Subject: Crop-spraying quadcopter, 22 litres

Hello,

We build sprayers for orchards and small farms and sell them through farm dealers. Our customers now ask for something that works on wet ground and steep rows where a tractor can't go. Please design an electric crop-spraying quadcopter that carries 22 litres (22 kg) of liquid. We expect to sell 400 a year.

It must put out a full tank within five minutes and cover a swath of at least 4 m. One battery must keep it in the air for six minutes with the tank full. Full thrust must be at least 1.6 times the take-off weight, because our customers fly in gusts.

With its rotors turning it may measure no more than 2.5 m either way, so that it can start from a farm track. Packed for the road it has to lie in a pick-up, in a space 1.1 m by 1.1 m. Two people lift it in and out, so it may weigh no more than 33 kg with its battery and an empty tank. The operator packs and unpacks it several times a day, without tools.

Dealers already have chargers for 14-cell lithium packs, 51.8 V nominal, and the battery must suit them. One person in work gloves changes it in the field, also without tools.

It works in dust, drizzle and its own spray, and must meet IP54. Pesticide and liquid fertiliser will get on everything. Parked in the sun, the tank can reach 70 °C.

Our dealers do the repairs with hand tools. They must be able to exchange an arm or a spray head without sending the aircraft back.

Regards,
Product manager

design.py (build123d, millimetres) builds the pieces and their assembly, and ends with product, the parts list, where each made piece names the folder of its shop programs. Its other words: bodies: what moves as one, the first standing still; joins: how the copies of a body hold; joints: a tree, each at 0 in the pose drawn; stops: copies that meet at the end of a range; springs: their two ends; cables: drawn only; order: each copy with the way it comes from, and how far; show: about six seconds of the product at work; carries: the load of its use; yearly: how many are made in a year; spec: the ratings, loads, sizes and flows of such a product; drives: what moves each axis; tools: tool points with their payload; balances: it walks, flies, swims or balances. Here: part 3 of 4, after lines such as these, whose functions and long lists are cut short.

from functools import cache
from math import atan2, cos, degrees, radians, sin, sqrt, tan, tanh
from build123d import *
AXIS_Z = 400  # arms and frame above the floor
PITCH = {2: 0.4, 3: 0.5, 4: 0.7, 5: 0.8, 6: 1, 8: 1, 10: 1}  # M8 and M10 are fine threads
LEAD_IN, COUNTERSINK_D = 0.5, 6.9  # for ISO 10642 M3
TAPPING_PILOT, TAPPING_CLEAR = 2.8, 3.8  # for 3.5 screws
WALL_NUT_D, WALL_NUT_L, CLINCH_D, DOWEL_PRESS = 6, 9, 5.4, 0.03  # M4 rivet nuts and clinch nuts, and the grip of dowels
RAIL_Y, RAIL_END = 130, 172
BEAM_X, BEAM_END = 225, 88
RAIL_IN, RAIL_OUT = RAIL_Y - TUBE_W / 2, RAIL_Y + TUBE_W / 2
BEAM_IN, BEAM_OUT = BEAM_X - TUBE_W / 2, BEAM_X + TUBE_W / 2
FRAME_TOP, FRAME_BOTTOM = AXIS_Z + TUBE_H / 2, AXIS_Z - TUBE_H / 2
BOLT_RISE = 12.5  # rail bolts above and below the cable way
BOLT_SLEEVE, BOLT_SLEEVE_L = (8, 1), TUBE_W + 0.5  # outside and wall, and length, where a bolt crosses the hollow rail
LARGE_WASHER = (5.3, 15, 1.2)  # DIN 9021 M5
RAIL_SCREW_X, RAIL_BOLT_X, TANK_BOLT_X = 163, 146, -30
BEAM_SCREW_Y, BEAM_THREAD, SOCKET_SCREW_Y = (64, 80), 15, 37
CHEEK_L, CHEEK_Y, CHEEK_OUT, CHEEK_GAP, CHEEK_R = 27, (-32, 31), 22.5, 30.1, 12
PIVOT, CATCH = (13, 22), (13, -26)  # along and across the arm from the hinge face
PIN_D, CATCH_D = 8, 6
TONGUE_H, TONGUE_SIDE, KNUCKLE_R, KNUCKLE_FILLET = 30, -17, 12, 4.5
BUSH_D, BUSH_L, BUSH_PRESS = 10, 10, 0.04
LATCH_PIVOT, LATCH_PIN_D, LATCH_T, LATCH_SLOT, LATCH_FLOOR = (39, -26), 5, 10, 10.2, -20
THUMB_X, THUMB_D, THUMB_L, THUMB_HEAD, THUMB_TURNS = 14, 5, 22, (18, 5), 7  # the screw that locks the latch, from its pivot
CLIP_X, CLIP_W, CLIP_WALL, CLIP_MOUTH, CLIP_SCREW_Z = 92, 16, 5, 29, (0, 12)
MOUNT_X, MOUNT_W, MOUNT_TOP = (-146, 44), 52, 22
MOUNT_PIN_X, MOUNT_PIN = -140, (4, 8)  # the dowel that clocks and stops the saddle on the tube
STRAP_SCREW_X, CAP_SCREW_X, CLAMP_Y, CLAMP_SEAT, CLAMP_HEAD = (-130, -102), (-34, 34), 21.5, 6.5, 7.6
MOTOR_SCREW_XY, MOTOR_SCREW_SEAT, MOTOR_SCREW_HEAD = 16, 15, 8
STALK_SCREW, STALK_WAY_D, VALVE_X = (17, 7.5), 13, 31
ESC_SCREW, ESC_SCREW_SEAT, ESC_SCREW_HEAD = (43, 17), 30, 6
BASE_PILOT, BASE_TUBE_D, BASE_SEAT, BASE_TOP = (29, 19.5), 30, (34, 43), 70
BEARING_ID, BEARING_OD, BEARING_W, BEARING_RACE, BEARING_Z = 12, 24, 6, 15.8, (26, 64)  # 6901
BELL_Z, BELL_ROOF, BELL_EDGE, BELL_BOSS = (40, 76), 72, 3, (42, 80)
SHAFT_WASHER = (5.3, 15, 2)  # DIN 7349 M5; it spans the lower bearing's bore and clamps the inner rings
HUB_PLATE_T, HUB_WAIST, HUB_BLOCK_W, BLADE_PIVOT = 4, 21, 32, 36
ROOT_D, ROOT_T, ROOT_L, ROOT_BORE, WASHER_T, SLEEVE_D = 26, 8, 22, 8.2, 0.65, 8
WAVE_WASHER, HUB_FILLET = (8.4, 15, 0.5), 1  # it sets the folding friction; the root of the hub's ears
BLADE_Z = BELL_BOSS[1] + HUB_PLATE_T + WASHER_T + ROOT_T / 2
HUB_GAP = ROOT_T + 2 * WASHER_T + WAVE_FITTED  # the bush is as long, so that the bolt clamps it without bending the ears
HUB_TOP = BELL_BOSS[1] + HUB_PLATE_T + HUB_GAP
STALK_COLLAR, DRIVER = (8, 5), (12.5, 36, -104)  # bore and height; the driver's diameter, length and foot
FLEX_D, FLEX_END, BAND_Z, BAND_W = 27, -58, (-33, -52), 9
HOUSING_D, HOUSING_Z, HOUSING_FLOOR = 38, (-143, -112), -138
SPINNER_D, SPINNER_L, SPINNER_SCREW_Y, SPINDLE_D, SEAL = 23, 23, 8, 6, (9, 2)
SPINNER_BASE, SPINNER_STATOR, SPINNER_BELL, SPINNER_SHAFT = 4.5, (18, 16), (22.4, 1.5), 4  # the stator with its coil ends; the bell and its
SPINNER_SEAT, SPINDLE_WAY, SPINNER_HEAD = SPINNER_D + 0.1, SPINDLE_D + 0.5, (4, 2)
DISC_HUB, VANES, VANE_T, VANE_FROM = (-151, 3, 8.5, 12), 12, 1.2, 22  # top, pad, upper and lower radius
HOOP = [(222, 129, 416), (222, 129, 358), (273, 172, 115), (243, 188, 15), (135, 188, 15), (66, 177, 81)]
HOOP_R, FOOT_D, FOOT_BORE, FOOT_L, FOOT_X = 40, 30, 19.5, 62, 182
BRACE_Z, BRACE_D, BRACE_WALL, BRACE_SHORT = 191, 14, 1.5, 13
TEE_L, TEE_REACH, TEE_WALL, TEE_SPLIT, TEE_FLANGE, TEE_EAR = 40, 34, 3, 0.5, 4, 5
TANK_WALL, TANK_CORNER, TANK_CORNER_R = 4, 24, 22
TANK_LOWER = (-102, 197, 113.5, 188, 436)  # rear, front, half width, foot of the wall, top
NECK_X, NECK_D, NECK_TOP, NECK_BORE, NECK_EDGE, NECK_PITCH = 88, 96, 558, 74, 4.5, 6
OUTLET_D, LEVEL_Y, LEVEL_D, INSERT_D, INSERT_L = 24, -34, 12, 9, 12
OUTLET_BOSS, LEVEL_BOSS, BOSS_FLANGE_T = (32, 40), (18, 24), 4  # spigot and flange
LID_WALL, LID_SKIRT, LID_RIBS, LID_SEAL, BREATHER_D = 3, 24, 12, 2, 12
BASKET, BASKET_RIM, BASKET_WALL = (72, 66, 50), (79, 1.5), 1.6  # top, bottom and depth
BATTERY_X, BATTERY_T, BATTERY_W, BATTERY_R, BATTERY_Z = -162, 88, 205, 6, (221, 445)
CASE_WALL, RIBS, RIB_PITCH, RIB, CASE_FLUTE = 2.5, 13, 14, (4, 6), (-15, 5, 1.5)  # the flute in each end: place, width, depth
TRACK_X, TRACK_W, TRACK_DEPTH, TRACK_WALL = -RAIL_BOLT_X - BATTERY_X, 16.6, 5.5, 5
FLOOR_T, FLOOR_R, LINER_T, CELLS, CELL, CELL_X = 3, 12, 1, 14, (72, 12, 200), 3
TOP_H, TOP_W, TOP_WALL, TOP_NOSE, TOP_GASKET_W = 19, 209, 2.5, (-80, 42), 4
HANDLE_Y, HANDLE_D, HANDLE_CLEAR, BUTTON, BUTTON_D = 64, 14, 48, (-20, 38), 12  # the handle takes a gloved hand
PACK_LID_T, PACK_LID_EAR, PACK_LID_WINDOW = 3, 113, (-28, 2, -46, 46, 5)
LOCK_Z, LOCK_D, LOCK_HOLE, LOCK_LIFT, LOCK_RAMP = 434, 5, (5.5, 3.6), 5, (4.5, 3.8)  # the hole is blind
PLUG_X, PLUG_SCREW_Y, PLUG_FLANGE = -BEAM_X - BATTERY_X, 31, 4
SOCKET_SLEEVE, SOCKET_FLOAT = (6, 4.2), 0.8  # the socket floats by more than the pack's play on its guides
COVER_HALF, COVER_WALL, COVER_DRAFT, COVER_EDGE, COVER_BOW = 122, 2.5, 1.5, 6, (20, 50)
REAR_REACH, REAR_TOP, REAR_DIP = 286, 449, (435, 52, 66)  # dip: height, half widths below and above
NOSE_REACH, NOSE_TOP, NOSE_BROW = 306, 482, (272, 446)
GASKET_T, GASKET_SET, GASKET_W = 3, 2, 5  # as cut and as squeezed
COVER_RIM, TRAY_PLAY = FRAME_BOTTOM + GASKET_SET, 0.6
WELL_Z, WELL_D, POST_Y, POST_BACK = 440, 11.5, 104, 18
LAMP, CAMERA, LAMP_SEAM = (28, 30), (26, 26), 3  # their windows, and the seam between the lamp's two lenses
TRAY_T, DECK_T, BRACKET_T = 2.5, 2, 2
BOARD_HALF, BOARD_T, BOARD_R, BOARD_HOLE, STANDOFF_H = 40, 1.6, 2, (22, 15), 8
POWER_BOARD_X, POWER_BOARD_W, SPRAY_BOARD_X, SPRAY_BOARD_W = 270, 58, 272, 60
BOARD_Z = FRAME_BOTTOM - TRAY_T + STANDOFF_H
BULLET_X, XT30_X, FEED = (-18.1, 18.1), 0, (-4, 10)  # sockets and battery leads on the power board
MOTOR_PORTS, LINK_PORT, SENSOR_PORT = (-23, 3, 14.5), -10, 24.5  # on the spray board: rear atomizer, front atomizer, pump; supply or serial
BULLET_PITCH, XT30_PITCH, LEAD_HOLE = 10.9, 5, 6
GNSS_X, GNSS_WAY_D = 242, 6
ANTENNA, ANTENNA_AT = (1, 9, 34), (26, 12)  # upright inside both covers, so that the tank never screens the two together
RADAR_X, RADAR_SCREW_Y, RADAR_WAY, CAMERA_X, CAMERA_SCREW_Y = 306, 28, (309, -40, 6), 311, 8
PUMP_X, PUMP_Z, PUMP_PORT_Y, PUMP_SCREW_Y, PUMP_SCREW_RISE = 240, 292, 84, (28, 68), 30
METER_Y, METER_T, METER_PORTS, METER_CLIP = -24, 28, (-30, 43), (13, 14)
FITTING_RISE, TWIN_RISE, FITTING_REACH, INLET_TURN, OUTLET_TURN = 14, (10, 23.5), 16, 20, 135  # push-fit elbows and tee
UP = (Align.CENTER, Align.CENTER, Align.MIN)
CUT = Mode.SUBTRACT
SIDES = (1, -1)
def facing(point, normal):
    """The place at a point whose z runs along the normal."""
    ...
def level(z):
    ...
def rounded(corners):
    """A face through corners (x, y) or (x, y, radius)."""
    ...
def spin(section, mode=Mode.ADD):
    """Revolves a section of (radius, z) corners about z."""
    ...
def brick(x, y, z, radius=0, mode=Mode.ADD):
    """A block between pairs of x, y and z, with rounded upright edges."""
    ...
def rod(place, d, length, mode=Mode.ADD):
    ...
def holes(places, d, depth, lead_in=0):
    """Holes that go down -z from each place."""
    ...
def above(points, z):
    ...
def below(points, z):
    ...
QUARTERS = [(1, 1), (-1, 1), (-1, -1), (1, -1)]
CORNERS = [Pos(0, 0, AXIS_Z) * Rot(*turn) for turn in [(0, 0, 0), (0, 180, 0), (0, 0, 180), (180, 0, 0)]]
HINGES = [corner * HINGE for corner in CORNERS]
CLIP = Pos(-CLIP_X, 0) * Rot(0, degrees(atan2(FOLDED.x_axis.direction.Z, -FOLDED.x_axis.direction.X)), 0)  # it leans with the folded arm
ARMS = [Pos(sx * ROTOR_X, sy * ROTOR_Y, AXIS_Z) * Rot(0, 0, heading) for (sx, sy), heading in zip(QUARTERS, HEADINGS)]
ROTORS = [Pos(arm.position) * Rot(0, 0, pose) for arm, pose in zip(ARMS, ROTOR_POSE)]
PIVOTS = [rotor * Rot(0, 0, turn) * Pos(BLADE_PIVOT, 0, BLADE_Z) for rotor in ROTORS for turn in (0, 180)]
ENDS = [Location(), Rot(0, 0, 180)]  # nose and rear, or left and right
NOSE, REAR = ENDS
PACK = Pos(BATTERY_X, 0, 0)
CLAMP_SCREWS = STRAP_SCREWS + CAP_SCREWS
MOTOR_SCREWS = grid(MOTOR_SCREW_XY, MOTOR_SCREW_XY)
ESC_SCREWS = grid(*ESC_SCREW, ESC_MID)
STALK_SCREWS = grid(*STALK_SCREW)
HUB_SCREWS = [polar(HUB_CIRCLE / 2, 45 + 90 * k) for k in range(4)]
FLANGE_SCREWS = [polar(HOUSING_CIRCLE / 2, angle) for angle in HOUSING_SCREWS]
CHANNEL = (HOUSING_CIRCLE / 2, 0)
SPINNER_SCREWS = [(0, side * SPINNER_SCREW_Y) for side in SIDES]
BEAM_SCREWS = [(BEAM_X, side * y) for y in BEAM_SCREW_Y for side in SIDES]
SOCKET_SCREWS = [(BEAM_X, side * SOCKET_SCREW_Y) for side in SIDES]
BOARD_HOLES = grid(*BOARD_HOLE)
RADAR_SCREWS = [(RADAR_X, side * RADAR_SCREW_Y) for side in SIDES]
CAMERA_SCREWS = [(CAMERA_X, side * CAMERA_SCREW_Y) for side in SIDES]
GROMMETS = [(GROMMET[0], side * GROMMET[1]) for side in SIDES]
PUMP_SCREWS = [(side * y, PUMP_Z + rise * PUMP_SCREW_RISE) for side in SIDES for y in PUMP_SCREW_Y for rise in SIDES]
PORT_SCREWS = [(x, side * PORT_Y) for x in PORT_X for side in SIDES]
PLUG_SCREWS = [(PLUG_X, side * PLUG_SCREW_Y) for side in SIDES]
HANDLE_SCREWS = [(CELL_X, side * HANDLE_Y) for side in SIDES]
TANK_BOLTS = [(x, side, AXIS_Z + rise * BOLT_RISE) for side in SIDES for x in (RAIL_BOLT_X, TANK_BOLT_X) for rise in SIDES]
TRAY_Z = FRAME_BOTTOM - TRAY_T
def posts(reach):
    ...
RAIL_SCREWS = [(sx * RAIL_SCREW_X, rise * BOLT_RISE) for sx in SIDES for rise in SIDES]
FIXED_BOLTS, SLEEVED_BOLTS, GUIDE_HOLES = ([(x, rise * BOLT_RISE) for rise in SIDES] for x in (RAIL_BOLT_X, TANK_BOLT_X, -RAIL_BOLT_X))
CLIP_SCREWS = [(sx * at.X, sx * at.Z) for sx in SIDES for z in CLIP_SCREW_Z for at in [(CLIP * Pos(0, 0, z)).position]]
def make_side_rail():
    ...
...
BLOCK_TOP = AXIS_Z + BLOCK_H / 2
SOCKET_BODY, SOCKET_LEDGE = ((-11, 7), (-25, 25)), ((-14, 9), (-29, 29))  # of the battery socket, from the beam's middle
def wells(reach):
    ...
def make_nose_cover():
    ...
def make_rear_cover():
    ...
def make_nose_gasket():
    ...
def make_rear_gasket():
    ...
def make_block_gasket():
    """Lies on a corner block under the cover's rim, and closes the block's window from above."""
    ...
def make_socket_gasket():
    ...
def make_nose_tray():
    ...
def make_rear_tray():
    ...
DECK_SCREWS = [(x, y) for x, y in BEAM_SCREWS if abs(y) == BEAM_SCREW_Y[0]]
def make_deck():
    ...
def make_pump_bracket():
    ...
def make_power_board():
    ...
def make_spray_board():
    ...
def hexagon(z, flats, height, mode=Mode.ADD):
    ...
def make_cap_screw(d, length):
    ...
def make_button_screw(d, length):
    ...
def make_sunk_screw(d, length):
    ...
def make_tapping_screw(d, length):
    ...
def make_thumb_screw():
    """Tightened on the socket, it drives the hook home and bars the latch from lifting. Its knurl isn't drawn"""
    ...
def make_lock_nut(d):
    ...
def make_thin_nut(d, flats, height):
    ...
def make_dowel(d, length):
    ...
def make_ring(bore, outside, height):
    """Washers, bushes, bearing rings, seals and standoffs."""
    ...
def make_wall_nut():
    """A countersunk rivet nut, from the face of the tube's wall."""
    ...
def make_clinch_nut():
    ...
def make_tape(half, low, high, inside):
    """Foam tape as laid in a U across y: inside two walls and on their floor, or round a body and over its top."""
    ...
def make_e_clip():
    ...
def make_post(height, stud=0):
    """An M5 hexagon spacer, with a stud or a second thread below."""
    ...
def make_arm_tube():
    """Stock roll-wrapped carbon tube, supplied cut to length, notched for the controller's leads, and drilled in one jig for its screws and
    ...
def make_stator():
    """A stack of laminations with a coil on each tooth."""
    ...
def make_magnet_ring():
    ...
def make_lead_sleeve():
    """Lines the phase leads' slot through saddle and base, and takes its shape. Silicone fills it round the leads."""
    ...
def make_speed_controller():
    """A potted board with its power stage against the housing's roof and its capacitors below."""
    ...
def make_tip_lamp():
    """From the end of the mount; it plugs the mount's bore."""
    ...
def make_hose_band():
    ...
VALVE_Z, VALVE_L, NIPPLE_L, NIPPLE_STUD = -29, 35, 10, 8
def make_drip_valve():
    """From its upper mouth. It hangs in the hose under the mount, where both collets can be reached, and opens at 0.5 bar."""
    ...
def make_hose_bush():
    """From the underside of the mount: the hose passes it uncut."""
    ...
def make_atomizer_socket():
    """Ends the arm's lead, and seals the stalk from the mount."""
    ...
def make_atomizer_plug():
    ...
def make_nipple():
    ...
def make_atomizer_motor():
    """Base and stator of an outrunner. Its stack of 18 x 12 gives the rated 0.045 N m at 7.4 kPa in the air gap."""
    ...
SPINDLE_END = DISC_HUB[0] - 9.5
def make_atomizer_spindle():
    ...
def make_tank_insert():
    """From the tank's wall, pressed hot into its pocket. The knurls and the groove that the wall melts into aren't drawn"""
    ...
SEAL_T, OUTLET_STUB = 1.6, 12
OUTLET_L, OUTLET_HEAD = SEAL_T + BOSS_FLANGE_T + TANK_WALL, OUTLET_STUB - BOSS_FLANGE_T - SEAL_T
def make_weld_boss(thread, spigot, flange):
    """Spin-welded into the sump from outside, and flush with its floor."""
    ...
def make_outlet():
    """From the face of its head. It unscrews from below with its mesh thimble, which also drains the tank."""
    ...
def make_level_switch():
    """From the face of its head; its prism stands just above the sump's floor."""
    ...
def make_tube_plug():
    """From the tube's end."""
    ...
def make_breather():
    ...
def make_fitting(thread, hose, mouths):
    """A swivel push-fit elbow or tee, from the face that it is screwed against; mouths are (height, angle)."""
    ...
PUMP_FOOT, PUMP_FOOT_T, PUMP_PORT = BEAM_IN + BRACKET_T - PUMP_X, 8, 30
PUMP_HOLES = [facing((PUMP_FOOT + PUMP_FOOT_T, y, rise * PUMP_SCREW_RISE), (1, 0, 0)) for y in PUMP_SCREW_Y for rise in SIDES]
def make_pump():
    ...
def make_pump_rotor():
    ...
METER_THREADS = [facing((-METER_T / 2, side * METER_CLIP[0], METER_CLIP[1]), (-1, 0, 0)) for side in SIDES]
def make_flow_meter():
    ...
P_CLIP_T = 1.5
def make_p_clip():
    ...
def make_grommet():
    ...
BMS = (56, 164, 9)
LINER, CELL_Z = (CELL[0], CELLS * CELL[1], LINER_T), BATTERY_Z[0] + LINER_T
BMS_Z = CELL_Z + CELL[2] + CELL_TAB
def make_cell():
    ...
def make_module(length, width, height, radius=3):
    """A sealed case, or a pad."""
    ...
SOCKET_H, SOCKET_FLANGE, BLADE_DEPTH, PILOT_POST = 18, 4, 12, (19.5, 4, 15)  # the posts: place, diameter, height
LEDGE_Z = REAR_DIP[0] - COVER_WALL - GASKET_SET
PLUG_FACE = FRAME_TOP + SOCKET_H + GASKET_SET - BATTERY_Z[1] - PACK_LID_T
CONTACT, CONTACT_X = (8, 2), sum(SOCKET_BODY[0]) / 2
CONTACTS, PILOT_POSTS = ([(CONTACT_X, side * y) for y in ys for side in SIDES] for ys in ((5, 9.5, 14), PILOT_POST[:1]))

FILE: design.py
def make_battery_socket():
    """From the top of the rear beam. Its blades are dead while the pack is out; two pointed posts draw it into line before they enter."""
    _, d, height = PILOT_POST
    with BuildPart() as socket:
        brick((-12, 9), (-SOCKET_SCREW_Y - 7, SOCKET_SCREW_Y + 7), (0, SOCKET_FLANGE), 3)
        brick(*SOCKET_LEDGE, (0, LEDGE_Z - FRAME_TOP), 4)
        extrude(plug_plan(), SOCKET_H)
        with Locations(*above(CONTACTS, SOCKET_H)):
            Box(*CONTACT, BLADE_DEPTH, align=UP)
        chamfer(socket.edges().group_by(Axis.Z)[-1], 0.6)
        with Locations(*above(PILOT_POSTS, SOCKET_H)):
            Cylinder(d / 2, height, align=UP)
        chamfer(socket.edges().group_by(Axis.Z)[-1], 1.6)
        holes([Pos(0, y, SOCKET_FLANGE) for _, y in SOCKET_SCREWS], SOCKET_SLEEVE[0] + 2 * SOCKET_FLOAT, SOCKET_FLANGE)
    return socket.part


def make_battery_plug():
    """From the top of the battery's lid. Its live contacts lie 3 deep in slots that no finger or flat tool enters."""
    with BuildPart() as plug:
        brick((-12.5, 16), (-37, 37), (0, PLUG_FLANGE), 4)
        extrude(level(PLUG_FACE) * plug_plan(), PILOT_POST[2] + 2)
        with Locations(*above(CONTACTS, PLUG_FACE)):
            Box(CONTACT[0] + 0.4, CONTACT[1], BLADE_DEPTH, align=UP, mode=CUT)
        holes(below(PILOT_POSTS, PLUG_FACE), PILOT_POST[1] + 0.1, PILOT_POST[2], LEAD_IN)
        holes([Pos(0, y, PLUG_FLANGE) for _, y in PLUG_SCREWS], TAPPING_CLEAR, PLUG_FLANGE)
    return plug.part


BUTTON_L = 13


def make_button():
    """From the face that it seals on."""
    r = BUTTON_D / 2
    with BuildPart() as button:
        spin([(0, 2.5), (r - 1.5, 2.5, 0.5), (r - 1.5, 1.5), (r + 1, 1.5), (r + 2, 0), (r, 0), (r, -BUTTON_L), (0, -BUTTON_L)])
    return button.part


def make_handle():
    bar = HANDLE_CLEAR + HANDLE_D / 2
    corners = [Vector(0, y, z) for y, z in ((-HANDLE_Y, 0), (-HANDLE_Y, bar), (HANDLE_Y, bar), (HANDLE_Y, 0))]
    with BuildPart() as handle:
        with BuildLine() as path:
            FilletPolyline(*corners, radius=16)
        with BuildSketch(Plane(corners[0])):
            Circle(HANDLE_D / 2)
        sweep(path=path.wire())
        holes([Pos(0, y, 0) * Rot(180, 0, 0) for _, y in HANDLE_SCREWS], 5, 11)
    return handle.part


LOCK_THREAD, LOCK_PIN = 16, RAIL_IN - BATTERY_W / 2 + TRACK_DEPTH + 3


def make_lock_body():
    with BuildPart() as body:
        rod(Pos(0, 0, -LOCK_THREAD), 8, LOCK_THREAD)
        hexagon(0, 10, 5)
        holes([Pos(0, 0, 5)], LOCK_D + 0.06, LOCK_THREAD + 5)
        rod(Pos(0, 0, 2 - LOCK_THREAD), 6.2, LOCK_LIFT + 2, CUT)
    return body.part


def make_lock_pin():
    """Keyed in its body with the ramp upward: the pack pushes it back, and it springs in when the pack is home."""
    r, collar, (across, along) = LOCK_D / 2, 2 - LOCK_THREAD, LOCK_RAMP
    with BuildPart() as pin:
        spin([(0, -LOCK_PIN), (r, -LOCK_PIN), (r, collar), (3.05, collar), (3.05, collar + 2), (r, collar + 2), (r, 5), (5, 5), (5, 11, 2), (8, 14, 2), (8, 19, 2), (0, 19)])
        extrude(Plane.XZ * rounded([(r - across, -LOCK_PIN), (r + across, -LOCK_PIN), (r + across, 2 * along - LOCK_PIN)]), LOCK_D, both=True, mode=CUT)
    return pin.part


def make_gnss():
    with BuildPart() as puck:
        spin([(0, 0), (22, 0), (21, 13, 6), (0, 13)])
    return puck.part


RADAR = (26, 96, 52)


def make_radar():
    """From the underside of the nose tray."""
    with BuildPart() as radar:
        brick((-RADAR[0] / 2, RADAR[0] / 2), (-RADAR[1] / 2, RADAR[1] / 2), (-RADAR[2], 0), 6)
        fillet(radar.faces().sort_by(Axis.Z)[0].edges(), 4)
        holes([Pos(0, y, 0) for _, y in RADAR_SCREWS], 4, 8)
    return radar.part


def make_camera():
    """From the top of the nose tray; its front fills the window in the cover."""
    with BuildPart() as camera:
        brick((-7, 6), (-CAMERA[0] / 2, CAMERA[0] / 2), (0, CAMERA[1]))
        brick((6, 15), (-CAMERA[0] / 2, CAMERA[0] / 2), (GASKET_SET, GASKET_SET + CAMERA[1]))
        rod(Pos(15, 0, GASKET_SET + CAMERA[1] / 2) * Rot(0, 90, 0), 16, 5)
        holes([Pos(0, y, 0) * Rot(180, 0, 0) for _, y in CAMERA_SCREWS], 3, 7)
    return camera.part

def make_status_lamp():
    """From the inside of the cover's wall."""
    with BuildPart() as lamp:
        brick((-2, 0), (-LAMP[0] / 2 - 4, LAMP[0] / 2 + 4), (0, LAMP[1] + 3))
        brick((0, COVER_WALL + 1), (-LAMP[0] / 2, LAMP[0] / 2), (0, LAMP[1] - 0.5))
        chamfer(lamp.faces().sort_by(Axis.X)[-1].edges(), 0.8)
        brick((COVER_WALL, COVER_WALL + 1), (-LAMP_SEAM / 2, LAMP_SEAM / 2), (0, LAMP[1]), mode=CUT)
    return lamp.part


BULLET, XT30, MICRO_FIT = (10.4, 10.4, 15.5, 11.6), (10.2, 5.2, 12, 0), (9.6, 7.4, 12, 0)  # width, height, and length behind and beyond the board's edge
GH_3, GH_4 = (7, 4.3, 5, 0), (8.3, 4.3, 5, 0)
MOUTH_L, PLUG_L = 8, 12


def make_board_socket(width, height, back, front):
    """From the board's edge, with a key on one side of its mouth."""
    with BuildPart() as socket:
        brick((-width / 2, width / 2), (-back, front), (0, height))
        extrude(Plane.XZ.offset(-front) * keyed(width, height), min(MOUTH_L, back - 1), mode=CUT)
    return socket.part


def keyed(width, height):
    x, top = width / 2 - 0.8, height - 0.8
    return rounded([(-x, 0.8), (x, 0.8), (x, top - 1.5), (x - 1.5, top), (-x, top)])


def make_lead_plug(width, height, back, front):
    with BuildPart() as plug:
        brick((-width / 2, width / 2), (front, front + PLUG_L), (0, height))
        fillet(plug.edges().filter_by(Axis.Y), height / 4)
        extrude(Plane.XZ.offset(-front) * keyed(width + 0.04, height), min(MOUTH_L, back - 1) - 0.5)
    return plug.part


def make_return_socket():
    """Keyed the other way, so that the poles can't be swapped."""
    return mirror(make_board_socket(*BULLET), Plane.YZ)


def make_return_plug():
    return mirror(make_lead_plug(*BULLET), Plane.YZ)


# ---------------------------------------------------------------- Where each copy sits

def each(frames, *places):
    return [frame * place for frame in frames for place in places or [Location()]]


FLIP = Rot(180, 0, 0)
SIDE_FRAMES = [CORNERS[0], CORNERS[3]]  # left and right rail
TEE_PLACES = [plane.location for plane in TEES]
TANK_BOLT_Y = {RAIL_BOLT_X: RAIL_OUT, TANK_BOLT_X: RAIL_IN + BOLT_SLEEVE_L + LARGE_WASHER[2]}  # the heads bear on the rail, or on a washer
TANK_TOP = Pos(NECK_X, 0, NECK_TOP)
TANK_CAP = TANK_TOP * Pos(0, 0, LID_SEAL)
PACK_LID = PACK * Pos(0, 0, BATTERY_Z[1] + PACK_LID_T)  # its upper face
PACK_TOP = PACK_LID * Pos(0, 0, GASKET_SET)
PUMPS = [Pos(PUMP_X, 0, PUMP_Z), Pos(PUMP_X, 0, PUMP_Z) * FLIP]
METER = Pos(BRACE_X + BRACE_D / 2 + P_CLIP_T + METER_T / 2, METER_Y, BRACE_Z)
LOCK = Plane((-RAIL_BOLT_X, RAIL_IN, LOCK_Z), (0, 0, 1), (0, 1, 0)).location  # one hand pulls it, the other lifts the pack
DECK_Z = FRAME_TOP + DECK_T
CONTROLLER, POWER_MODULE, RECEIVER = (48, 72, 22), (34, 28, 15), (40, 28, 14)
CONTROLLER_X, MODULE_X, RECEIVER_X, MODULE_Y = 258, 281, 277, 57
PAD = (CELL[0], BATTERY_W / 2 - TRACK_DEPTH - TRACK_WALL - CELLS * CELL[1] / 2, CELL[2] + LINER_T)  # the two let the stack swell by 8 %
GAP_PAD = ((BATTERY_T - RIB[1] - CELL[0]) / 2 - CASE_WALL, CELLS * CELL[1], CELL[2])
HANDLE_WASHER_T, EDGE_TAPE = 1.5, (GASKET_T, GASKET_W, BLOCK_TOP - FRAME_BOTTOM)
NOSE_BOARD, REAR_BOARD = Pos(SPRAY_BOARD_X, 0, BOARD_Z), REAR * Pos(POWER_BOARD_X, 0, BOARD_Z)


def edge_places(pcb, xs, sides=SIDES):
    """Sockets along both ends of a board, with their mouths outward."""
    return [pcb * Pos(x, side * BOARD_HALF, BOARD_T) * Rot(0, 0, 90 - 90 * side) for side in sides for x in xs]


def end_wall(reach):
    """The inside of a cover's end wall, at its rim."""
    return Pos(reach + COVER_BOW[0] - COVER_WALL, 0, COVER_RIM) * Rot(0, -COVER_DRAFT, 0)


PORTS = {  # each voltage and duty has its own kind of plug
    "Arm power": each(edge_places(REAR_BOARD, BULLET_X), Pos(BULLET_PITCH / 2, 0)),
    "Arm return": each(edge_places(REAR_BOARD, BULLET_X), Pos(-BULLET_PITCH / 2, 0)),
    "Nose power": edge_places(REAR_BOARD, [XT30_X]),
    "Spray supply": edge_places(NOSE_BOARD, [LINK_PORT], [1]),
    "Spray": edge_places(NOSE_BOARD, MOTOR_PORTS),
    "Sensor": edge_places(NOSE_BOARD, [SENSOR_PORT]),
    "Serial": edge_places(NOSE_BOARD, [LINK_PORT], [-1]),
}
BOARD_SOCKETS = {"Power board": ("Arm power socket", "Arm return socket", "Nose power socket"), "Spray board": ("Spray supply socket", "Spray socket", "Sensor socket", "Serial socket")}

PLACES = {
    # Frame and landing gear
    "Corner block": CORNERS,
    "Side rail": each(SIDE_FRAMES, Pos(0, RAIL_Y)),
    "Cross beam": each(ENDS, Pos(BEAM_X, 0, AXIS_Z)),
    "Rail screw": each(SIDE_FRAMES, *(facing((x, RAIL_OUT, z), (0, 1, 0)) for x, z in RAIL_SCREWS)),
    "Tank bolt": [facing((x, side * TANK_BOLT_Y[x], z), (0, side, 0)) for x, side, z in TANK_BOLTS],
    "Bolt sleeve": each(SIDE_FRAMES, *(facing((x, RAIL_IN, z), (0, 1, 0)) for x, z in SLEEVED_BOLTS)),
    "Tank washer": each(SIDE_FRAMES, *(facing((x, RAIL_IN + BOLT_SLEEVE_L, z), (0, 1, 0)) for x, z in SLEEVED_BOLTS)),
    "Wall nut": each(SIDE_FRAMES, *(facing((x, RAIL_OUT, z), (0, 1, 0)) for x, z in CLIP_SCREWS)) + each(ENDS, *above(SOCKET_SCREWS, FRAME_TOP)),
    "Guide bolt": [facing((-RAIL_BOLT_X, side * RAIL_OUT, AXIS_Z + rise * BOLT_RISE), (0, side, 0)) for side in SIDES for rise in SIDES],
    "Arm clip": each(CORNERS, CLIP),
    "Clip screw": each(CORNERS, *(CLIP * facing((0, RAIL_OUT + CLIP_WALL, z), (0, 1, 0)) for z in CLIP_SCREW_Z)),
    "Landing hoop": ENDS,
    "Tube plug": [Pos(sx * HOOP[0][0], sy * HOOP[0][1], HOOP[0][2]) for sx, sy in QUARTERS],
    "Leg screw": each(CORNERS, facing((BEAM_OUT, HOOP[0][1], 0), (1, 0, 0))),
    "Foot sleeve": each(ENDS, *(Pos(sx * FOOT_X, *HOOP[3][1:]) for sx in SIDES)),
    "Tee cap": TEE_PLACES,
    "Tee body": TEE_PLACES,
    "Brace": each(ENDS, Pos(BRACE_X, 0, BRACE_Z)),
    "Tee screw": each(TEE_PLACES, *above(TEE_SCREWS, TEE_FLANGE)),
    # Hinges and arms
    "Arm socket": HINGES,
    "Hinge bush": each(HINGES, Pos(*PIVOT, TONGUE_H / 2 - BUSH_L), Pos(*PIVOT, BUSH_L - TONGUE_H / 2) * FLIP),
    "Hinge pin": [hinge * Pos(*PIVOT) * (FLIP if k % 2 else Location()) * Pos(0, 0, CHEEK_OUT) for k, hinge in enumerate(HINGES)],
    "Hinge clip": [hinge * Pos(*PIVOT) * (FLIP if k % 2 else Location()) * Pos(0, 0, CHEEK_OUT + PIN_GROOVE_Z - 0.72) * Rot(0, 0, 180) for k, hinge in enumerate(HINGES)],
    "Catch pin": each(HINGES, Pos(*CATCH, -CHEEK_OUT)),
    "Latch": each(HINGES, Pos(*LATCH_PIVOT)),
    "Latch pin": each(HINGES, Pos(*LATCH_PIVOT, -20)),
    "Latch spring": each(HINGES, SPRING),
    "Thumb screw": each(HINGES, facing((LATCH_PIVOT[0] + THUMB_X, LATCH_FLOOR - THUMB_L, 0), (0, -1, 0))),
    "Arm tube": [hinge * FLIP if k % 2 else hinge for k, hinge in enumerate(HINGES)],
    "Tube screw": each(HINGES, *TUBE_SCREWS),
    # Motor units
    "Motor saddle": ARMS,
    "Mount pin": each(ARMS, Pos(MOUNT_PIN_X, 0, MOUNT_TOP - MOUNT_PIN[1])),
    "Mount cap": ARMS,
    "Tube strap": ARMS,
    "Clamp screw": each(ARMS, *below(CLAMP_SCREWS, -CLAMP_SEAT)),
    "Tip lamp": each(ARMS, Pos(MOUNT_X[1], 0) * Rot(0, 90, 0)),
    "Controller housing": ARMS,
    "Speed controller": ARMS,
    "Controller screw": each(ARMS, *above(ESC_SCREWS, ESC_SCREW_SEAT)),
    "Motor base": ARMS,
    "Motor screw": each(ARMS, *below(MOTOR_SCREWS, MOTOR_SCREW_SEAT)),
    "Stator": ARMS,
    "Lead sleeve": ARMS,
    "Bearing outer": each(ARMS, *(Pos(0, 0, z) for z in BEARING_Z)),
    "Bearing inner": each(ROTORS, *(Pos(0, 0, z) for z in BEARING_Z)),
    "Bearing sleeve": each(ROTORS, Pos(0, 0, BEARING_Z[0] + BEARING_W)),
    "Bearing spacer": each(ROTORS, Pos(0, 0, BASE_TOP)),
    "Motor bell": ROTORS,
    "Magnet ring": ROTORS,
    "Motor shaft": ROTORS,
    "Shaft washer": each(ROTORS, Pos(0, 0, BEARING_Z[0]) * FLIP),
    "Shaft screw": each(ROTORS, Pos(0, 0, BEARING_Z[0] - SHAFT_WASHER[2]) * FLIP),
    # Propellers
    "Hub": ROTORS,
    "Hub plate": each(ROTORS, Pos(0, 0, HUB_TOP)),
    "Hub screw": each(ROTORS, *above(HUB_SCREWS, HUB_TOP + HUB_PLATE_T)),
    "Blade CW": PIVOTS[0:2] + PIVOTS[4:6],
    "Blade CCW": PIVOTS[2:4] + PIVOTS[6:8],
    "Blade washer": each(PIVOTS, Pos(0, 0, -ROOT_T / 2 - WASHER_T), Pos(0, 0, ROOT_T / 2)),
    "Wave washer": each(PIVOTS, Pos(0, 0, ROOT_T / 2 + WASHER_T)),
    "Blade bush": each(PIVOTS, Pos(0, 0, -ROOT_T / 2 - WASHER_T)),
    "Blade bolt": each(PIVOTS, Pos(0, 0, BELL_BOSS[1] - BLADE_Z) * FLIP),
    "Blade nut": each(PIVOTS, Pos(0, 0, HUB_TOP + HUB_PLATE_T - BLADE_Z)),
    # Atomizers
    "Stalk plate": ARMS,
    "Stalk screw": each(ARMS, *below(STALK_SCREWS, STALK_PLATE_Z)),
    "Flex sleeve": ARMS,
    "Hose band": each(ARMS, *(Pos(0, 0, z) * Rot(0, 0, turn) for z, turn in zip(BAND_Z, (0, 90)))),
    "Stalk": ARMS,
    "Flange screw": each(ARMS, *above(FLANGE_SCREWS, FLANGE_TOP)),
    "Atomizer housing": ARMS,
    "Atomizer motor": ARMS,
    "Atomizer spindle": ARMS,
    "Atomizer screw": each(ARMS, *below(SPINNER_SCREWS, HOUSING_Z[0] + SPINNER_HEAD[1])),
    "Shaft seal": each(ARMS, Pos(0, 0, HOUSING_Z[0])),
    "Nipple": each(ARMS, Pos(*CHANNEL, FLANGE_TOP)),
    "Atomizer driver": each(ARMS, Pos(0, 0, DRIVER[2])),
    "Atomizer socket": ARMS,
    "Atomizer plug": ARMS,
    "Hose bush": each(ARMS, Pos(VALVE_X, 0, -MOUNT_TOP)),
    "Drip valve": each(ARMS, Pos(VALVE_X, 0, VALVE_Z)),
    "Disc plate": ARMS,
    "Disc cone": ARMS,
    "Disc nut": each(ARMS, Pos(0, 0, DISC_HUB[0] - DISC_HUB[1]) * FLIP),
    # Tank
    "Tank": [Location()],
    "Tank insert": TANK_INSERTS,
    "Strainer": [TANK_TOP],
    "Cap gasket": [TANK_CAP * FLIP],
    "Tank cap": [TANK_CAP],
    "Breather": [TANK_CAP],
    "Outlet boss": [OUTLET_SEAT],
    "Outlet": [OUTLET_SEAT * Pos(0, 0, BOSS_FLANGE_T + SEAL_T)],
    "Outlet seal": [OUTLET_SEAT * Pos(0, 0, BOSS_FLANGE_T - 0.2)],
    "Level boss": [LEVEL_SEAT],
    "Level switch": [LEVEL_SEAT * Pos(0, 0, BOSS_FLANGE_T + SEAL_T)],
    "Level seal": [LEVEL_SEAT * Pos(0, 0, BOSS_FLANGE_T - 0.2)],
    # Spray gear
    "Suction elbow": [Pos(NECK_X, 0, SUMP_Z - OUTLET_STUB) * FLIP, METER * Pos(0, 0, METER_PORTS[0]) * Rot(0, 180, 0)],
    "Flow meter": [METER],
    "P-clip": [Pos(BRACE_X, METER_Y + side * METER_CLIP[0], BRACE_Z) for side in SIDES],
    "Meter screw": each([METER], *(thread * Pos(0, 0, 2 * P_CLIP_T) for thread in METER_THREADS)),
    "Hose tee": [METER * Pos(0, 0, METER_PORTS[1])],
    "Pump bracket": [Location()],
    "Pump": PUMPS,
    "Pump rotor": PUMPS,
    "Clinch nut": [facing((BEAM_IN, y, z), (-1, 0, 0)) for y, z in PUMP_SCREWS],
    "Pump screw": each(PUMPS, *PUMP_HOLES),
    "Inlet elbow": [Pos(PUMP_X, side * PUMP_PORT_Y, PUMP_Z - PUMP_PORT) * Rot(0, 0, -side * INLET_TURN) * FLIP for side in SIDES],
    "Twin elbow": [Pos(PUMP_X, side * PUMP_PORT_Y, PUMP_Z + PUMP_PORT) * Rot(0, 0, side * OUTLET_TURN) for side in SIDES],
    # Battery
    "Battery case": [PACK],
    "Battery floor": [PACK * Pos(0, 0, BATTERY_Z[0] - FLOOR_T)],
    "Floor screw": each([PACK], *below(PORT_SCREWS, BATTERY_Z[0] - FLOOR_T)),
    "Cell": [PACK * Pos(CELL_X, (k - (CELLS - 1) / 2) * CELL[1], CELL_Z) for k in range(CELLS)],
    "Cell liner": [PACK * Pos(CELL_X, 0, BATTERY_Z[0])],
    "Cell pad": [PACK * Pos(CELL_X, side * (CELLS * CELL[1] + PAD[1]) / 2, BATTERY_Z[0]) for side in SIDES],
    "Gap pad": [PACK * Pos(CELL_X + side * (CELL[0] + GAP_PAD[0]) / 2, 0, CELL_Z) for side in SIDES],
    "Battery manager": [PACK * Pos(CELL_X, 0, BMS_Z)],
    "Battery lid": [PACK_LID * Pos(0, 0, -PACK_LID_T)],
    "Top gasket": [PACK_LID],
    "Battery top": [PACK_TOP],
    "Power button": [PACK_TOP * Pos(*BUTTON, TOP_H)],
    "Button nut": each([PACK_TOP], *below([BUTTON], TOP_H - TOP_WALL)),
    "Top screw": each([PACK_TOP], *above(PORT_SCREWS, TOP_H)),
    "Handle": [PACK_TOP * Pos(CELL_X, 0, TOP_H)],
    "Handle washer": each([PACK_TOP], *below(HANDLE_SCREWS, TOP_H - TOP_WALL)),
    "Handle screw": each([PACK_TOP], *below(HANDLE_SCREWS, TOP_H - TOP_WALL - HANDLE_WASHER_T)),
    "Battery plug": [PACK_LID * Pos(PLUG_X, 0)],
    "Plug gasket": [PACK_LID * Pos(PLUG_X, 0, PLUG_FACE - (GASKET_T + GASKET_SET) / 2)],
    "Plug screw": each([PACK], *below(PLUG_SCREWS, BATTERY_Z[1])),
    "Battery socket": [Pos(-BEAM_X, 0, FRAME_TOP)],
    "Socket sleeve": each([REAR], *above(SOCKET_SCREWS, FRAME_TOP)),
    "Socket washer": each([REAR], *above(SOCKET_SCREWS, FRAME_TOP + SOCKET_SLEEVE[1])),
    "Socket screw": each([REAR], *above(SOCKET_SCREWS, FRAME_TOP + SOCKET_SLEEVE[1] + 1)) + above(SOCKET_SCREWS, DECK_Z),
    "Battery guide": each([Pos(-RAIL_BOLT_X, 0)], *ENDS),
    "Lock body": [LOCK],
    "Lock pin": [LOCK],
    # Covers and electronics
    "Nose tray": [Pos(0, 0, TRAY_Z)],
    "Rear tray": [REAR * Pos(0, 0, TRAY_Z)],
    "Beam screw": below(BEAM_SCREWS, TRAY_Z - BRACKET_T) + each([REAR], *below(BEAM_SCREWS, TRAY_Z)) + above(DECK_SCREWS, DECK_Z) + each([REAR], *above(DECK_SCREWS, FRAME_TOP)),
    "Deck": [Pos(0, 0, FRAME_TOP)],
    "Standoff": each([NOSE_BOARD, REAR_BOARD], *above(BOARD_HOLES, -STANDOFF_H)),
    "Spray board": [NOSE_BOARD],
    "Power board": [REAR_BOARD],
    "Board screw": each([NOSE_BOARD, REAR_BOARD], *above(BOARD_HOLES, BOARD_T)),
    **{f"{kind} {part}": places for kind, places in PORTS.items() for part in ("socket", "plug")},
    "Grommet": above(GROMMETS, TRAY_Z),
    "Flight controller": [Pos(CONTROLLER_X, 0, DECK_Z)],
    "Power module": [Pos(MODULE_X, -MODULE_Y, DECK_Z)],
    "Receiver": [Pos(RECEIVER_X, MODULE_Y, DECK_Z)],
    "Satellite receiver": [Pos(GNSS_X, 0, NOSE_TOP)],
    "Radar": [Pos(RADAR_X, 0, TRAY_Z)],
    "Radar screw": above(RADAR_SCREWS, FRAME_BOTTOM),
    "Camera": [Pos(CAMERA_X, 0, FRAME_BOTTOM)],
    "Camera screw": below(CAMERA_SCREWS, TRAY_Z),
    "Status lamp": [REAR * end_wall(REAR_REACH)],
    "Antenna": [end * end_wall(reach) * Pos(-ANTENNA[0] / 2, side * ANTENNA_AT[0], ANTENNA_AT[1]) for end, reach, side in zip(ENDS, (NOSE_REACH, REAR_REACH), SIDES)],
    "Long post": above(posts(NOSE_REACH), FRAME_BOTTOM) + each([REAR], *above(posts(REAR_REACH), FRAME_BOTTOM)),
    "Short post": each(ENDS, *above(wells(NOSE_REACH)[2:], FRAME_TOP)),
    "Post screw": below(posts(NOSE_REACH), TRAY_Z) + each([REAR], *below(posts(REAR_REACH), TRAY_Z)),
    "Nose gasket": [Pos(0, 0, FRAME_BOTTOM)],
    "Rear gasket": [REAR * Pos(0, 0, FRAME_BOTTOM)],
    "Block gasket": each(ENDS, Pos(0, 0, BLOCK_TOP), Pos(0, 0, BLOCK_TOP + GASKET_T) * FLIP),
    "Socket gasket": [Pos(-BEAM_X, 0, LEDGE_Z - (GASKET_T - GASKET_SET) / 2)],
    "Beam tape": each(ENDS, Pos(BEAM_IN, 0)),
    "Edge tape": each(ENDS, *(Pos(BEAM_OUT + GASKET_T / 2, side * (COVER_HALF - GASKET_W / 2), FRAME_BOTTOM + GASKET_T) for side in SIDES)),
    "Camera tape": [Pos(NOSE_REACH + COVER_BOW[0] - GASKET_W, 0)],
    "Nose cover": [NOSE],
    "Rear cover": [REAR],
    "Cover screw": above(wells(NOSE_REACH), WELL_Z + COVER_WALL) + each([REAR], *above(wells(REAR_REACH), WELL_Z + COVER_WALL)),
}


def placed(name, piece):
    return [place * piece for place in PLACES[name]]


if __name__ == "__main__":
    assembly = Compound(children=[
        *placed("Corner block", make_corner_block()),  # Corner block
        *placed("Side rail", make_side_rail()),  # Side rail
        *placed("Cross beam", make_cross_beam()),  # Cross beam
        *placed("Rail screw", make_button_screw(5, 16)),  # Rail screw
        *placed("Tank bolt", make_button_screw(5, 40)),  # Tank bolt
        *placed("Bolt sleeve", make_bolt_sleeve()),  # Bolt sleeve
        *placed("Tank washer", make_ring(*LARGE_WASHER)),  # Tank washer
        *placed("Guide bolt", make_button_screw(5, 45)),  # Guide bolt
        *placed("Wall nut", make_wall_nut()),  # Wall nut
        *placed("Arm clip", make_arm_clip()),  # Arm clip
        *placed("Clip screw", make_button_screw(4, 14)),  # Clip screw
        *placed("Landing hoop", make_landing_hoop()),  # Landing hoop
        *placed("Leg screw", make_button_screw(5, 30)),  # Leg screw
        *placed("Tube plug", make_tube_plug()),  # Tube plug
        *placed("Foot sleeve", make_foot_sleeve()),  # Foot sleeve
        *placed("Tee cap", make_tee_cap()),  # Tee cap
        *placed("Tee body", make_tee_body()),  # Tee body
        *placed("Brace", make_brace()),  # Brace
        *placed("Tee screw", make_tapping_screw(3.5, 13)),  # Tee screw
        *placed("Arm socket", make_arm_socket()),  # Arm socket
        *placed("Hinge bush", make_ring(PIN_D + 0.02, BUSH_D + BUSH_PRESS, BUSH_L)),  # Hinge bush
        *placed("Hinge pin", make_hinge_pin()),  # Hinge pin
        *placed("Hinge clip", make_e_clip()),  # Hinge clip
        *placed("Catch pin", make_dowel(CATCH_D, 2 * CHEEK_OUT)),  # Catch pin
        *placed("Latch", make_latch()),  # Latch
        *placed("Latch pin", make_dowel(LATCH_PIN_D, 40)),  # Latch pin
        *placed("Latch spring", make_latch_spring()),  # Latch spring
        *placed("Thumb screw", make_thumb_screw()),  # Thumb screw
        *placed("Arm tube", make_arm_tube()),  # Arm tube
        *placed("Tube screw", make_button_screw(4, 6)),  # Tube screw
        *placed("Motor saddle", make_motor_saddle()),  # Motor saddle
        *placed("Mount pin", make_dowel(*MOUNT_PIN)),  # Mount pin
        *placed("Mount cap", make_mount_cap()),  # Mount cap
        *placed("Tube strap", make_tube_strap()),  # Tube strap
        *placed("Clamp screw", make_cap_screw(4, 16)),  # Clamp screw
        *placed("Tip lamp", make_tip_lamp()),  # Tip lamp
        *placed("Controller housing", make_controller_housing()),  # Controller housing
        *placed("Speed controller", make_speed_controller()),  # Speed controller
        *placed("Controller screw", make_cap_screw(3, 14)),  # Controller screw
        *placed("Motor base", make_motor_base()),  # Motor base
        *placed("Motor screw", make_cap_screw(4, 16)),  # Motor screw
        *placed("Stator", make_stator()),  # Stator
        *placed("Lead sleeve", make_lead_sleeve()),  # Lead sleeve
        *placed("Bearing outer", make_ring(BEARING_RACE + 0.1, BEARING_OD, BEARING_W)),  # Bearing outer
        *placed("Bearing inner", make_ring(BEARING_ID, BEARING_RACE, BEARING_W)),  # Bearing inner
        *placed("Bearing sleeve", make_bearing_sleeve()),  # Bearing sleeve
        *placed("Bearing spacer", make_bearing_spacer()),  # Bearing spacer
        *placed("Motor bell", make_motor_bell()),  # Motor bell
        *placed("Magnet ring", make_magnet_ring()),  # Magnet ring
        *placed("Motor shaft", make_motor_shaft()),  # Motor shaft
        *placed("Shaft washer", make_ring(*SHAFT_WASHER)),  # Shaft washer
        *placed("Shaft screw", make_cap_screw(5, 10)),  # Shaft screw
        *placed("Hub", make_hub()),  # Hub
        *placed("Hub plate", make_hub_plate()),  # Hub plate
        *placed("Hub screw", make_cap_screw(4, 25)),  # Hub screw
        *placed("Blade CW", make_blade_cw()),  # Blade CW
        *placed("Blade CCW", make_blade_ccw()),  # Blade CCW
        *placed("Blade washer", make_ring(SLEEVE_D + 0.1, 24, WASHER_T)),  # Blade washer
        *placed("Wave washer", make_ring(*WAVE_WASHER)),  # Wave washer
        *placed("Blade bush", make_ring(6.1, SLEEVE_D, HUB_GAP)),  # Blade bush
        *placed("Blade bolt", make_button_screw(6, 30)),  # Blade bolt
        *placed("Blade nut", make_lock_nut(6)),  # Blade nut
        *placed("Stalk plate", make_stalk_plate()),  # Stalk plate
        *placed("Stalk screw", make_button_screw(3, 8)),  # Stalk screw
        *placed("Flex sleeve", make_flex_sleeve()),  # Flex sleeve
        *placed("Hose band", make_hose_band()),  # Hose band
        *placed("Stalk", make_stalk()),  # Stalk
        *placed("Flange screw", make_cap_screw(3, 10)),  # Flange screw
        *placed("Atomizer housing", make_atomizer_housing()),  # Atomizer housing
        *placed("Atomizer motor", make_atomizer_motor()),  # Atomizer motor
        *placed("Atomizer spindle", make_atomizer_spindle()),  # Atomizer spindle
        *placed("Atomizer screw", make_cap_screw(2, 6)),  # Atomizer screw
        *placed("Shaft seal", make_ring(SPINDLE_D, *SEAL)),  # Shaft seal
        *placed("Nipple", make_nipple()),  # Nipple
        *placed("Atomizer driver", make_dowel(*DRIVER[:2])),  # Atomizer driver
        *placed("Atomizer socket", make_atomizer_socket()),  # Atomizer socket
        *placed("Atomizer plug", make_atomizer_plug()),  # Atomizer plug
        *placed("Hose bush", make_hose_bush()),  # Hose bush
        *placed("Drip valve", make_drip_valve()),  # Drip valve
        *placed("Disc plate", make_disc_plate()),  # Disc plate
        *placed("Disc cone", make_disc_cone()),  # Disc cone
        *placed("Disc nut", make_lock_nut(4)),  # Disc nut
        *placed("Tank", make_tank()),  # Tank
        *placed("Tank insert", make_tank_insert()),  # Tank insert
        *placed("Strainer", make_strainer()),  # Strainer
        *placed("Cap gasket", make_ring(BASKET_RIM[0] + 1, 2 * LID_BORE_R + 0.4, LID_SEAL + 0.4)),  # Cap gasket
        *placed("Tank cap", make_tank_cap()),  # Tank cap
        *placed("Breather", make_breather()),  # Breather
        *placed("Outlet", make_outlet()),  # Outlet
        *placed("Outlet seal", make_ring(OUTLET_D, 31, 2)),  # Outlet seal
        *placed("Outlet boss", make_weld_boss(OUTLET_D, *OUTLET_BOSS)),  # Outlet boss
        *placed("Level switch", make_level_switch()),  # Level switch
        *placed("Level seal", make_ring(LEVEL_D, 18, 2)),  # Level seal
        *placed("Level boss", make_weld_boss(LEVEL_D, *LEVEL_BOSS)),  # Level boss
        *placed("Suction elbow", make_fitting(12, 12, [(FITTING_RISE, 0)])),  # Suction elbow
        *placed("Flow meter", make_flow_meter()),  # Flow meter
        *placed("P-clip", make_p_clip()),  # P-clip
        *placed("Meter screw", make_button_screw(4, 10)),  # Meter screw

        *placed("Hose tee", make_fitting(10, 8, [(FITTING_RISE, 90), (FITTING_RISE, -90)])),  # Hose tee
        *placed("Pump bracket", make_pump_bracket()),  # Pump bracket
        *placed("Pump", make_pump()),  # Pump
        *placed("Pump rotor", make_pump_rotor()),  # Pump rotor
        *placed("Clinch nut", make_clinch_nut()),  # Clinch nut
        *placed("Pump screw", make_button_screw(4, 12)),  # Pump screw
        *placed("Inlet elbow", make_fitting(10, 8, [(FITTING_RISE, 0)])),  # Inlet elbow
        *placed("Twin elbow", make_fitting(10, 8, [(z, 0) for z in TWIN_RISE])),  # Twin elbow
        *placed("Battery case", make_battery_case()),  # Battery case
        *placed("Battery floor", make_battery_floor()),  # Battery floor
        *placed("Floor screw", make_tapping_screw(4.2, 16)),  # Floor screw
        *placed("Cell", make_cell()),  # Cell
        *placed("Cell liner", make_module(*LINER, 0)),  # Cell liner
        *placed("Cell pad", make_module(*PAD, 0)),  # Cell pad
        *placed("Gap pad", make_module(*GAP_PAD, 0)),  # Gap pad
        *placed("Battery manager", make_module(*BMS)),  # Battery manager
        *placed("Battery lid", make_battery_lid()),  # Battery lid
        *placed("Top gasket", make_top_gasket()),  # Top gasket
        *placed("Battery top", make_battery_top()),  # Battery top
        *placed("Power button", make_button()),  # Power button
        *placed("Button nut", make_thin_nut(BUTTON_D, 15, 2.5)),  # Button nut
        *placed("Top screw", make_tapping_screw(4.2, 38)),  # Top screw
        *placed("Handle", make_handle()),  # Handle
        *placed("Handle washer", make_ring(5.3, 20, HANDLE_WASHER_T)),  # Handle washer
        *placed("Handle screw", make_button_screw(5, 12)),  # Handle screw
        *placed("Battery plug", make_battery_plug()),  # Battery plug
        *placed("Plug gasket", make_plug_gasket()),  # Plug gasket
        *placed("Plug screw", make_tapping_screw(3.5, 19)),  # Plug screw
        *placed("Battery socket", make_battery_socket()),  # Battery socket
        *placed("Socket sleeve", make_ring(4.2, *SOCKET_SLEEVE)),  # Socket sleeve
        *placed("Socket washer", make_ring(4.3, 12, 1)),  # Socket washer
        *placed("Socket screw", make_button_screw(4, 12)),  # Socket screw
        *placed("Battery guide", make_battery_guide()),  # Battery guide
        *placed("Lock body", make_lock_body()),  # Lock body
        *placed("Lock pin", make_lock_pin()),  # Lock pin
        *placed("Nose tray", make_nose_tray()),  # Nose tray
        *placed("Rear tray", make_rear_tray()),  # Rear tray
        *placed("Beam screw", make_button_screw(5, 16)),  # Beam screw
        *placed("Deck", make_deck()),  # Deck
        *placed("Standoff", make_ring(3, 4.2, STANDOFF_H)),  # Standoff
        *placed("Spray board", make_spray_board()),  # Spray board
        *placed("Power board", make_power_board()),  # Power board
        *placed("Board screw", make_button_screw(3, 6)),  # Board screw
        *placed("Arm power socket", make_board_socket(*BULLET)),  # Arm power socket
        *placed("Arm power plug", make_lead_plug(*BULLET)),  # Arm power plug
        *placed("Arm return socket", make_return_socket()),  # Arm return socket
        *placed("Arm return plug", make_return_plug()),  # Arm return plug
        *placed("Nose power socket", make_board_socket(*XT30)),  # Nose power socket
        *placed("Nose power plug", make_lead_plug(*XT30)),  # Nose power plug
        *placed("Spray socket", make_board_socket(*MICRO_FIT)),  # Spray socket
        *placed("Spray plug", make_lead_plug(*MICRO_FIT)),  # Spray plug
        *placed("Spray supply socket", make_board_socket(*XT30)),  # Spray supply socket
        *placed("Spray supply plug", make_lead_plug(*XT30)),  # Spray supply plug
        *placed("Sensor socket", make_board_socket(*GH_3)),  # Sensor socket
        *placed("Sensor plug", make_lead_plug(*GH_3)),  # Sensor plug
        *placed("Serial socket", make_board_socket(*GH_4)),  # Serial socket
        *placed("Serial plug", make_lead_plug(*GH_4)),  # Serial plug
        *placed("Grommet", make_grommet()),  # Grommet
        *placed("Flight controller", make_module(*CONTROLLER)),  # Flight controller
        *placed("Power module", make_module(*POWER_MODULE)),  # Power module
        *placed("Receiver", make_module(*RECEIVER)),  # Receiver
        *placed("Antenna", make_module(*ANTENNA, 0)),  # Antenna
        *placed("Satellite receiver", make_gnss()),  # Satellite receiver
        *placed("Radar", make_radar()),  # Radar
        *placed("Radar screw", make_button_screw(4, 8)),  # Radar screw
        *placed("Camera", make_camera()),  # Camera
        *placed("Camera screw", make_sunk_screw(3, 8)),  # Camera screw
        *placed("Status lamp", make_status_lamp()),  # Status lamp
        *placed("Long post", make_post(WELL_Z - FRAME_BOTTOM)),  # Long post
        *placed("Short post", make_post(WELL_Z - FRAME_TOP, 12)),  # Short post
        *placed("Post screw", make_button_screw(5, 12)),  # Post screw
        *placed("Nose gasket", make_nose_gasket()),  # Nose gasket
        *placed("Rear gasket", make_rear_gasket()),  # Rear gasket
        *placed("Block gasket", make_block_gasket()),  # Block gasket
        *placed("Socket gasket", make_socket_gasket()),  # Socket gasket
        *placed("Beam tape", make_tape(BEAM_END, FRAME_TOP, BLOCK_TOP, True)),  # Beam tape
        *placed("Edge tape", make_module(*EDGE_TAPE, 0)),  # Edge tape
        *placed("Camera tape", make_tape(CAMERA[0] / 2, FRAME_BOTTOM + GASKET_T, COVER_RIM + CAMERA[1], False)),  # Camera tape
        *placed("Nose cover", make_nose_cover()),  # Nose cover
        *placed("Rear cover", make_rear_cover()),  # Rear cover
        *placed("Cover screw", make_button_screw(5, 12)),  # Cover screw
    ])


# ---------------------------------------------------------------- Parts list

AL6061, AL6063, AL7075, AL5052 = "aluminium 6061-T6", "aluminium 6063-T6", "aluminium 7075-T6", "aluminium 5052-H32"
NYLON, ACETAL, EPDM = "PA6-GF30", "acetal (POM)", "rubber EPDM"
ANODISED, BLACK, ORANGE, YELLOW, RUBBER, STEEL = "#1c1d21 anodised aluminium", "black plastic", "#f04e2c plastic", "yellow plastic", "black rubber", "stainless steel"


def made(folder, material, finish, **more):
    return {"folder": folder, "material": material, "finish": finish, **more}


def bought(what, finish=STEEL, **more):
    return {"bought": what, "finish": finish, **more}


def xyz(vector):
    return [round(v, 4) for v in vector]


def point(place, *local):
    return xyz((place * Pos(*local)).position if local else place.position)


def way(place, *local):
    return xyz(Vector(point(place, *local)) - place.position)


def threads(places, d, depth, male=False, pitch=None):
    return [{"male": male, "d": d, "pitch": pitch or PITCH[d], "from": point(place), "to": point(place, 0, 0, -depth)} for place in places]


PIECES = {
    "Corner block": made("corner_block", AL6061, ANODISED),
    "Side rail": made("side_rail", AL6061, ANODISED),
    "Cross beam": made("cross_beam", AL6061, ANODISED),
    "Rail screw": bought("ISO7380 M5x16"),
    "Tank bolt": bought("ISO7380 M5x40"),
    "Bolt sleeve": made("bolt_sleeve", "stainless steel 304", STEEL),
    "Tank washer": bought("DIN 9021 large washer M5", STEEL, grams=1.5, material="stainless steel 304"),
    "Guide bolt": bought("ISO7380 M5x45"),
    "Wall nut": bought("countersunk rivet nut M4", STEEL, grams=1.2, material="stainless steel 304", threads=threads([Location()], 4, WALL_NUT_L)),
    "Arm clip": made("arm_clip", "TPU", BLACK),
    "Clip screw": bought("ISO7380 M4x14"),
    "Landing hoop": made("landing_hoop", AL6061, ANODISED),
    "Leg screw": bought("ISO7380 M5x30"),
    "Tube plug": bought("ribbed plug for 20 x 2 tube", BLACK, grams=1.5, material="HDPE"),
    "Foot sleeve": made("foot_sleeve", EPDM, RUBBER),
    "Tee cap": made("tee_cap", NYLON, BLACK),
    "Tee body": made("tee_body", NYLON, BLACK),
    "Brace": made("brace", AL6061, ANODISED),
    "Tee screw": bought("TAPPING 3.5x13"),
    "Arm socket": made("arm_socket", AL6061, ANODISED),
    "Hinge bush": bought("bronze-backed PTFE plain bush 8 x 10 x 10, 250 MPa static", "bronze", grams=2.2, material="phosphor bronze"),
    "Hinge pin": made("hinge_pin", "stainless steel 420", STEEL),
    "Hinge clip": bought("DIN6799 6"),
    "Catch pin": bought("hardened stainless dowel 6 m6 x 45, ISO 8734 C1", STEEL, grams=10, material="stainless steel 420"),
    "Latch": made("latch", AL7075, ANODISED),
    "Latch pin": bought("ISO2338 5x40"),
    "Latch spring": made("latch_spring", "stainless steel 304", STEEL),
    "Thumb screw": bought("knurled thumb screw M5x22 with nylon locking patch", "blackened steel", grams=13, material="stainless steel 303", threads=threads([Location()], THUMB_D, THUMB_L, True)),
    "Arm tube": bought("roll-wrapped carbon fibre tube 35 x 31 x 536", "#17181b plastic", grams=169, material="carbon fibre"),
    "Tube screw": bought("ISO7380 M4x6"),
    "Motor saddle": made("motor_saddle", AL6063, ANODISED),
    "Mount pin": bought("ISO2338 4x8"),
    "Mount cap": made("mount_cap", AL6063, ANODISED),
    "Tube strap": made("tube_strap", AL6063, ANODISED),
    "Clamp screw": bought("ISO4762 M4x16"),
    "Tip lamp": bought("LED navigation lamp for 35 mm tube, 5 V 1 W", "white plastic", grams=14, material="PC"),
    "Controller housing": made("controller_housing", AL6061, ANODISED),
    "Speed controller": bought("potted sensorless speed controller 14S 60 V, 80 A rated, 120 A peak, with bullet sockets", BLACK, grams=95),
    "Controller screw": bought("ISO4762 M3x14"),
    "Motor base": made("motor_base", AL6061, ANODISED),
    "Motor screw": bought("ISO4762 M4x16"),
    "Stator": bought("frameless outrunner motor 7626, 100 rpm/V, 52 V 1900 W", "copper", grams=610),
    "Lead sleeve": bought("silicone insulating sleeve 13 x 0.8, 22 long", RUBBER, grams=0.8, material="silicone"),
    "Bearing outer": bought("BEARING 6901"),
    "Bearing inner": bought("BEARING 6901"),
    "Bearing sleeve": made("bearing_sleeve", "stainless steel 303", STEEL),
    "Bearing spacer": made("bearing_spacer", "stainless steel 303", STEEL),
    "Motor bell": made("motor_bell", AL6061, "#3a3b40 anodised aluminium"),
    "Magnet ring": bought("frameless outrunner motor 7626, 100 rpm/V, 52 V 1900 W", STEEL, grams=155),
    "Motor shaft": made("motor_shaft", "stainless steel 303", STEEL),
    "Shaft washer": bought("DIN 7349 thick washer M5, 200 HV", STEEL, grams=2.4, material="stainless steel 304"),
    "Shaft screw": bought("ISO4762 M5x10"),
    "Hub": made("hub", AL7075, ANODISED),
    "Hub plate": made("hub_plate", AL7075, ANODISED),
    "Hub screw": bought("ISO4762 M4x25"),
    "Blade CW": bought("carbon-nylon folding propeller blade 36 x 19 inch, clockwise", BLACK, grams=109, material="carbon-filled nylon"),
    "Blade CCW": bought("carbon-nylon folding propeller blade 36 x 19 inch, anticlockwise", BLACK, grams=109, material="carbon-filled nylon"),
    "Blade washer": bought("PTFE washer 8 x 24 x 0.65", "white plastic", grams=0.7, material="PTFE"),
    "Wave washer": bought("DIN137 M8"),
    "Blade bush": bought("stainless spacer sleeve 6 x 8 x 10", STEEL, grams=1.6, material="stainless steel 304"),
    "Blade bolt": bought("ISO7380 M6x30"),
    "Blade nut": bought("ISO7040 M6"),
    "Stalk plate": made("stalk_plate", NYLON, BLACK),
    "Stalk screw": bought("ISO7380 M3x8"),
    "Flex sleeve": made("flex_sleeve", EPDM, RUBBER),
    "Hose band": bought("worm-drive hose clip 20-32 x 9", "blackened steel", grams=12, material="stainless steel 304"),
    "Stalk": made("stalk", NYLON, BLACK),
    "Flange screw": bought("ISO4762 M3x10"),
    "Atomizer housing": made("atomizer_housing", AL6061, "#9a9ca4 anodised aluminium"),
    "Atomizer motor": bought("brushless outrunner motor 1812, 380 rpm/V, 52 V 100 W, coated windings", STEEL, grams=26, threads=threads(below(SPINNER_SCREWS, HOUSING_FLOOR), 2, SPINNER_BASE - 0.5)),
    "Atomizer spindle": bought("brushless outrunner motor 1812, 380 rpm/V, 52 V 100 W, coated windings", STEEL, grams=19, threads=threads([Pos(0, 0, DISC_HUB[0])], 4, DISC_HUB[0] - SPINDLE_END, True)),
    "Atomizer screw": bought("ISO4762 M2x6"),
    "Shaft seal": bought("FKM shaft lip seal 6 x 9 x 2", RUBBER, grams=0.2, material="rubber FKM"),
    "Nipple": bought("stainless hose nipple M5 for 6 mm hose", STEEL, grams=2, material="stainless steel 304", threads=threads([Location()], 5, NIPPLE_STUD, True)),
    "Atomizer driver": bought("potted in-line sensorless driver 60 V, 3 A rated, 5 A peak", BLACK, grams=8),
    "Atomizer socket": bought("sealed 8 mm snap-in panel socket, 4 poles, 60 V 4 A, IP67", BLACK, grams=2),
    "Atomizer plug": bought("sealed 8 mm snap-in lead plug, 4 poles, 60 V 4 A, IP67", BLACK, grams=2.5),
    "Hose bush": bought("push-in rubber bush 8 x 11", RUBBER, grams=0.5, material="rubber EPDM"),
    "Drip valve": bought("in-line push-fit anti-drip check valve, 8 to 6 mm", "#1c2748 plastic", grams=6, material="acetal (POM)"),
    "Disc plate": made("disc_plate", ACETAL, BLACK),
    "Disc cone": made("disc_cone", ACETAL, BLACK),
    "Disc nut": bought("ISO10511 M4"),
    "Tank": made("tank", "HDPE", "#e9ecec plastic"),
    "Tank insert": bought("blind knurled heat-set insert M5", STEEL, grams=5.5, material="stainless steel 316", threads=threads([Pos(0, 0, RAIL_IN - TANK_LOWER[2])], 5, INSERT_L)),
    "Strainer": made("strainer", "PP", BLACK),
    "Cap gasket": bought("flat EPDM gasket 80 x 98 x 2.4", RUBBER, grams=6, material="rubber EPDM"),
    "Tank cap": made("tank_cap", "PP", BLACK),
    "Breather": bought("push-in breather valve 12 mm", BLACK, grams=2, material="PP"),
    "Outlet": bought("screw-in tank outlet M24x1.5 with 50-mesh filter", BLACK, grams=14, material="PP", threads=threads([Location()], OUTLET_D, OUTLET_L, True, 1.5) + threads([Pos(0, 0, OUTLET_HEAD)], 12, 9, False, 1.5)),
    "Outlet seal": bought("flat EPDM washer 24 x 31 x 2", RUBBER, grams=0.8, material="rubber EPDM"),
    "Outlet boss": bought("spin-weld boss M24x1.5", "#e9ecec plastic", grams=4.5, material="HDPE", threads=threads([Pos(0, 0, BOSS_FLANGE_T)], OUTLET_D, BOSS_FLANGE_T + TANK_WALL, False, 1.5)),
    "Level switch": bought("screw-in optical level switch M12x1, 5 V", BLACK, grams=6, material="PPSU", threads=threads([Location()], LEVEL_D, OUTLET_L, True, 1)),
    "Level seal": bought("flat EPDM washer 12 x 18 x 2", RUBBER, grams=0.4, material="rubber EPDM"),
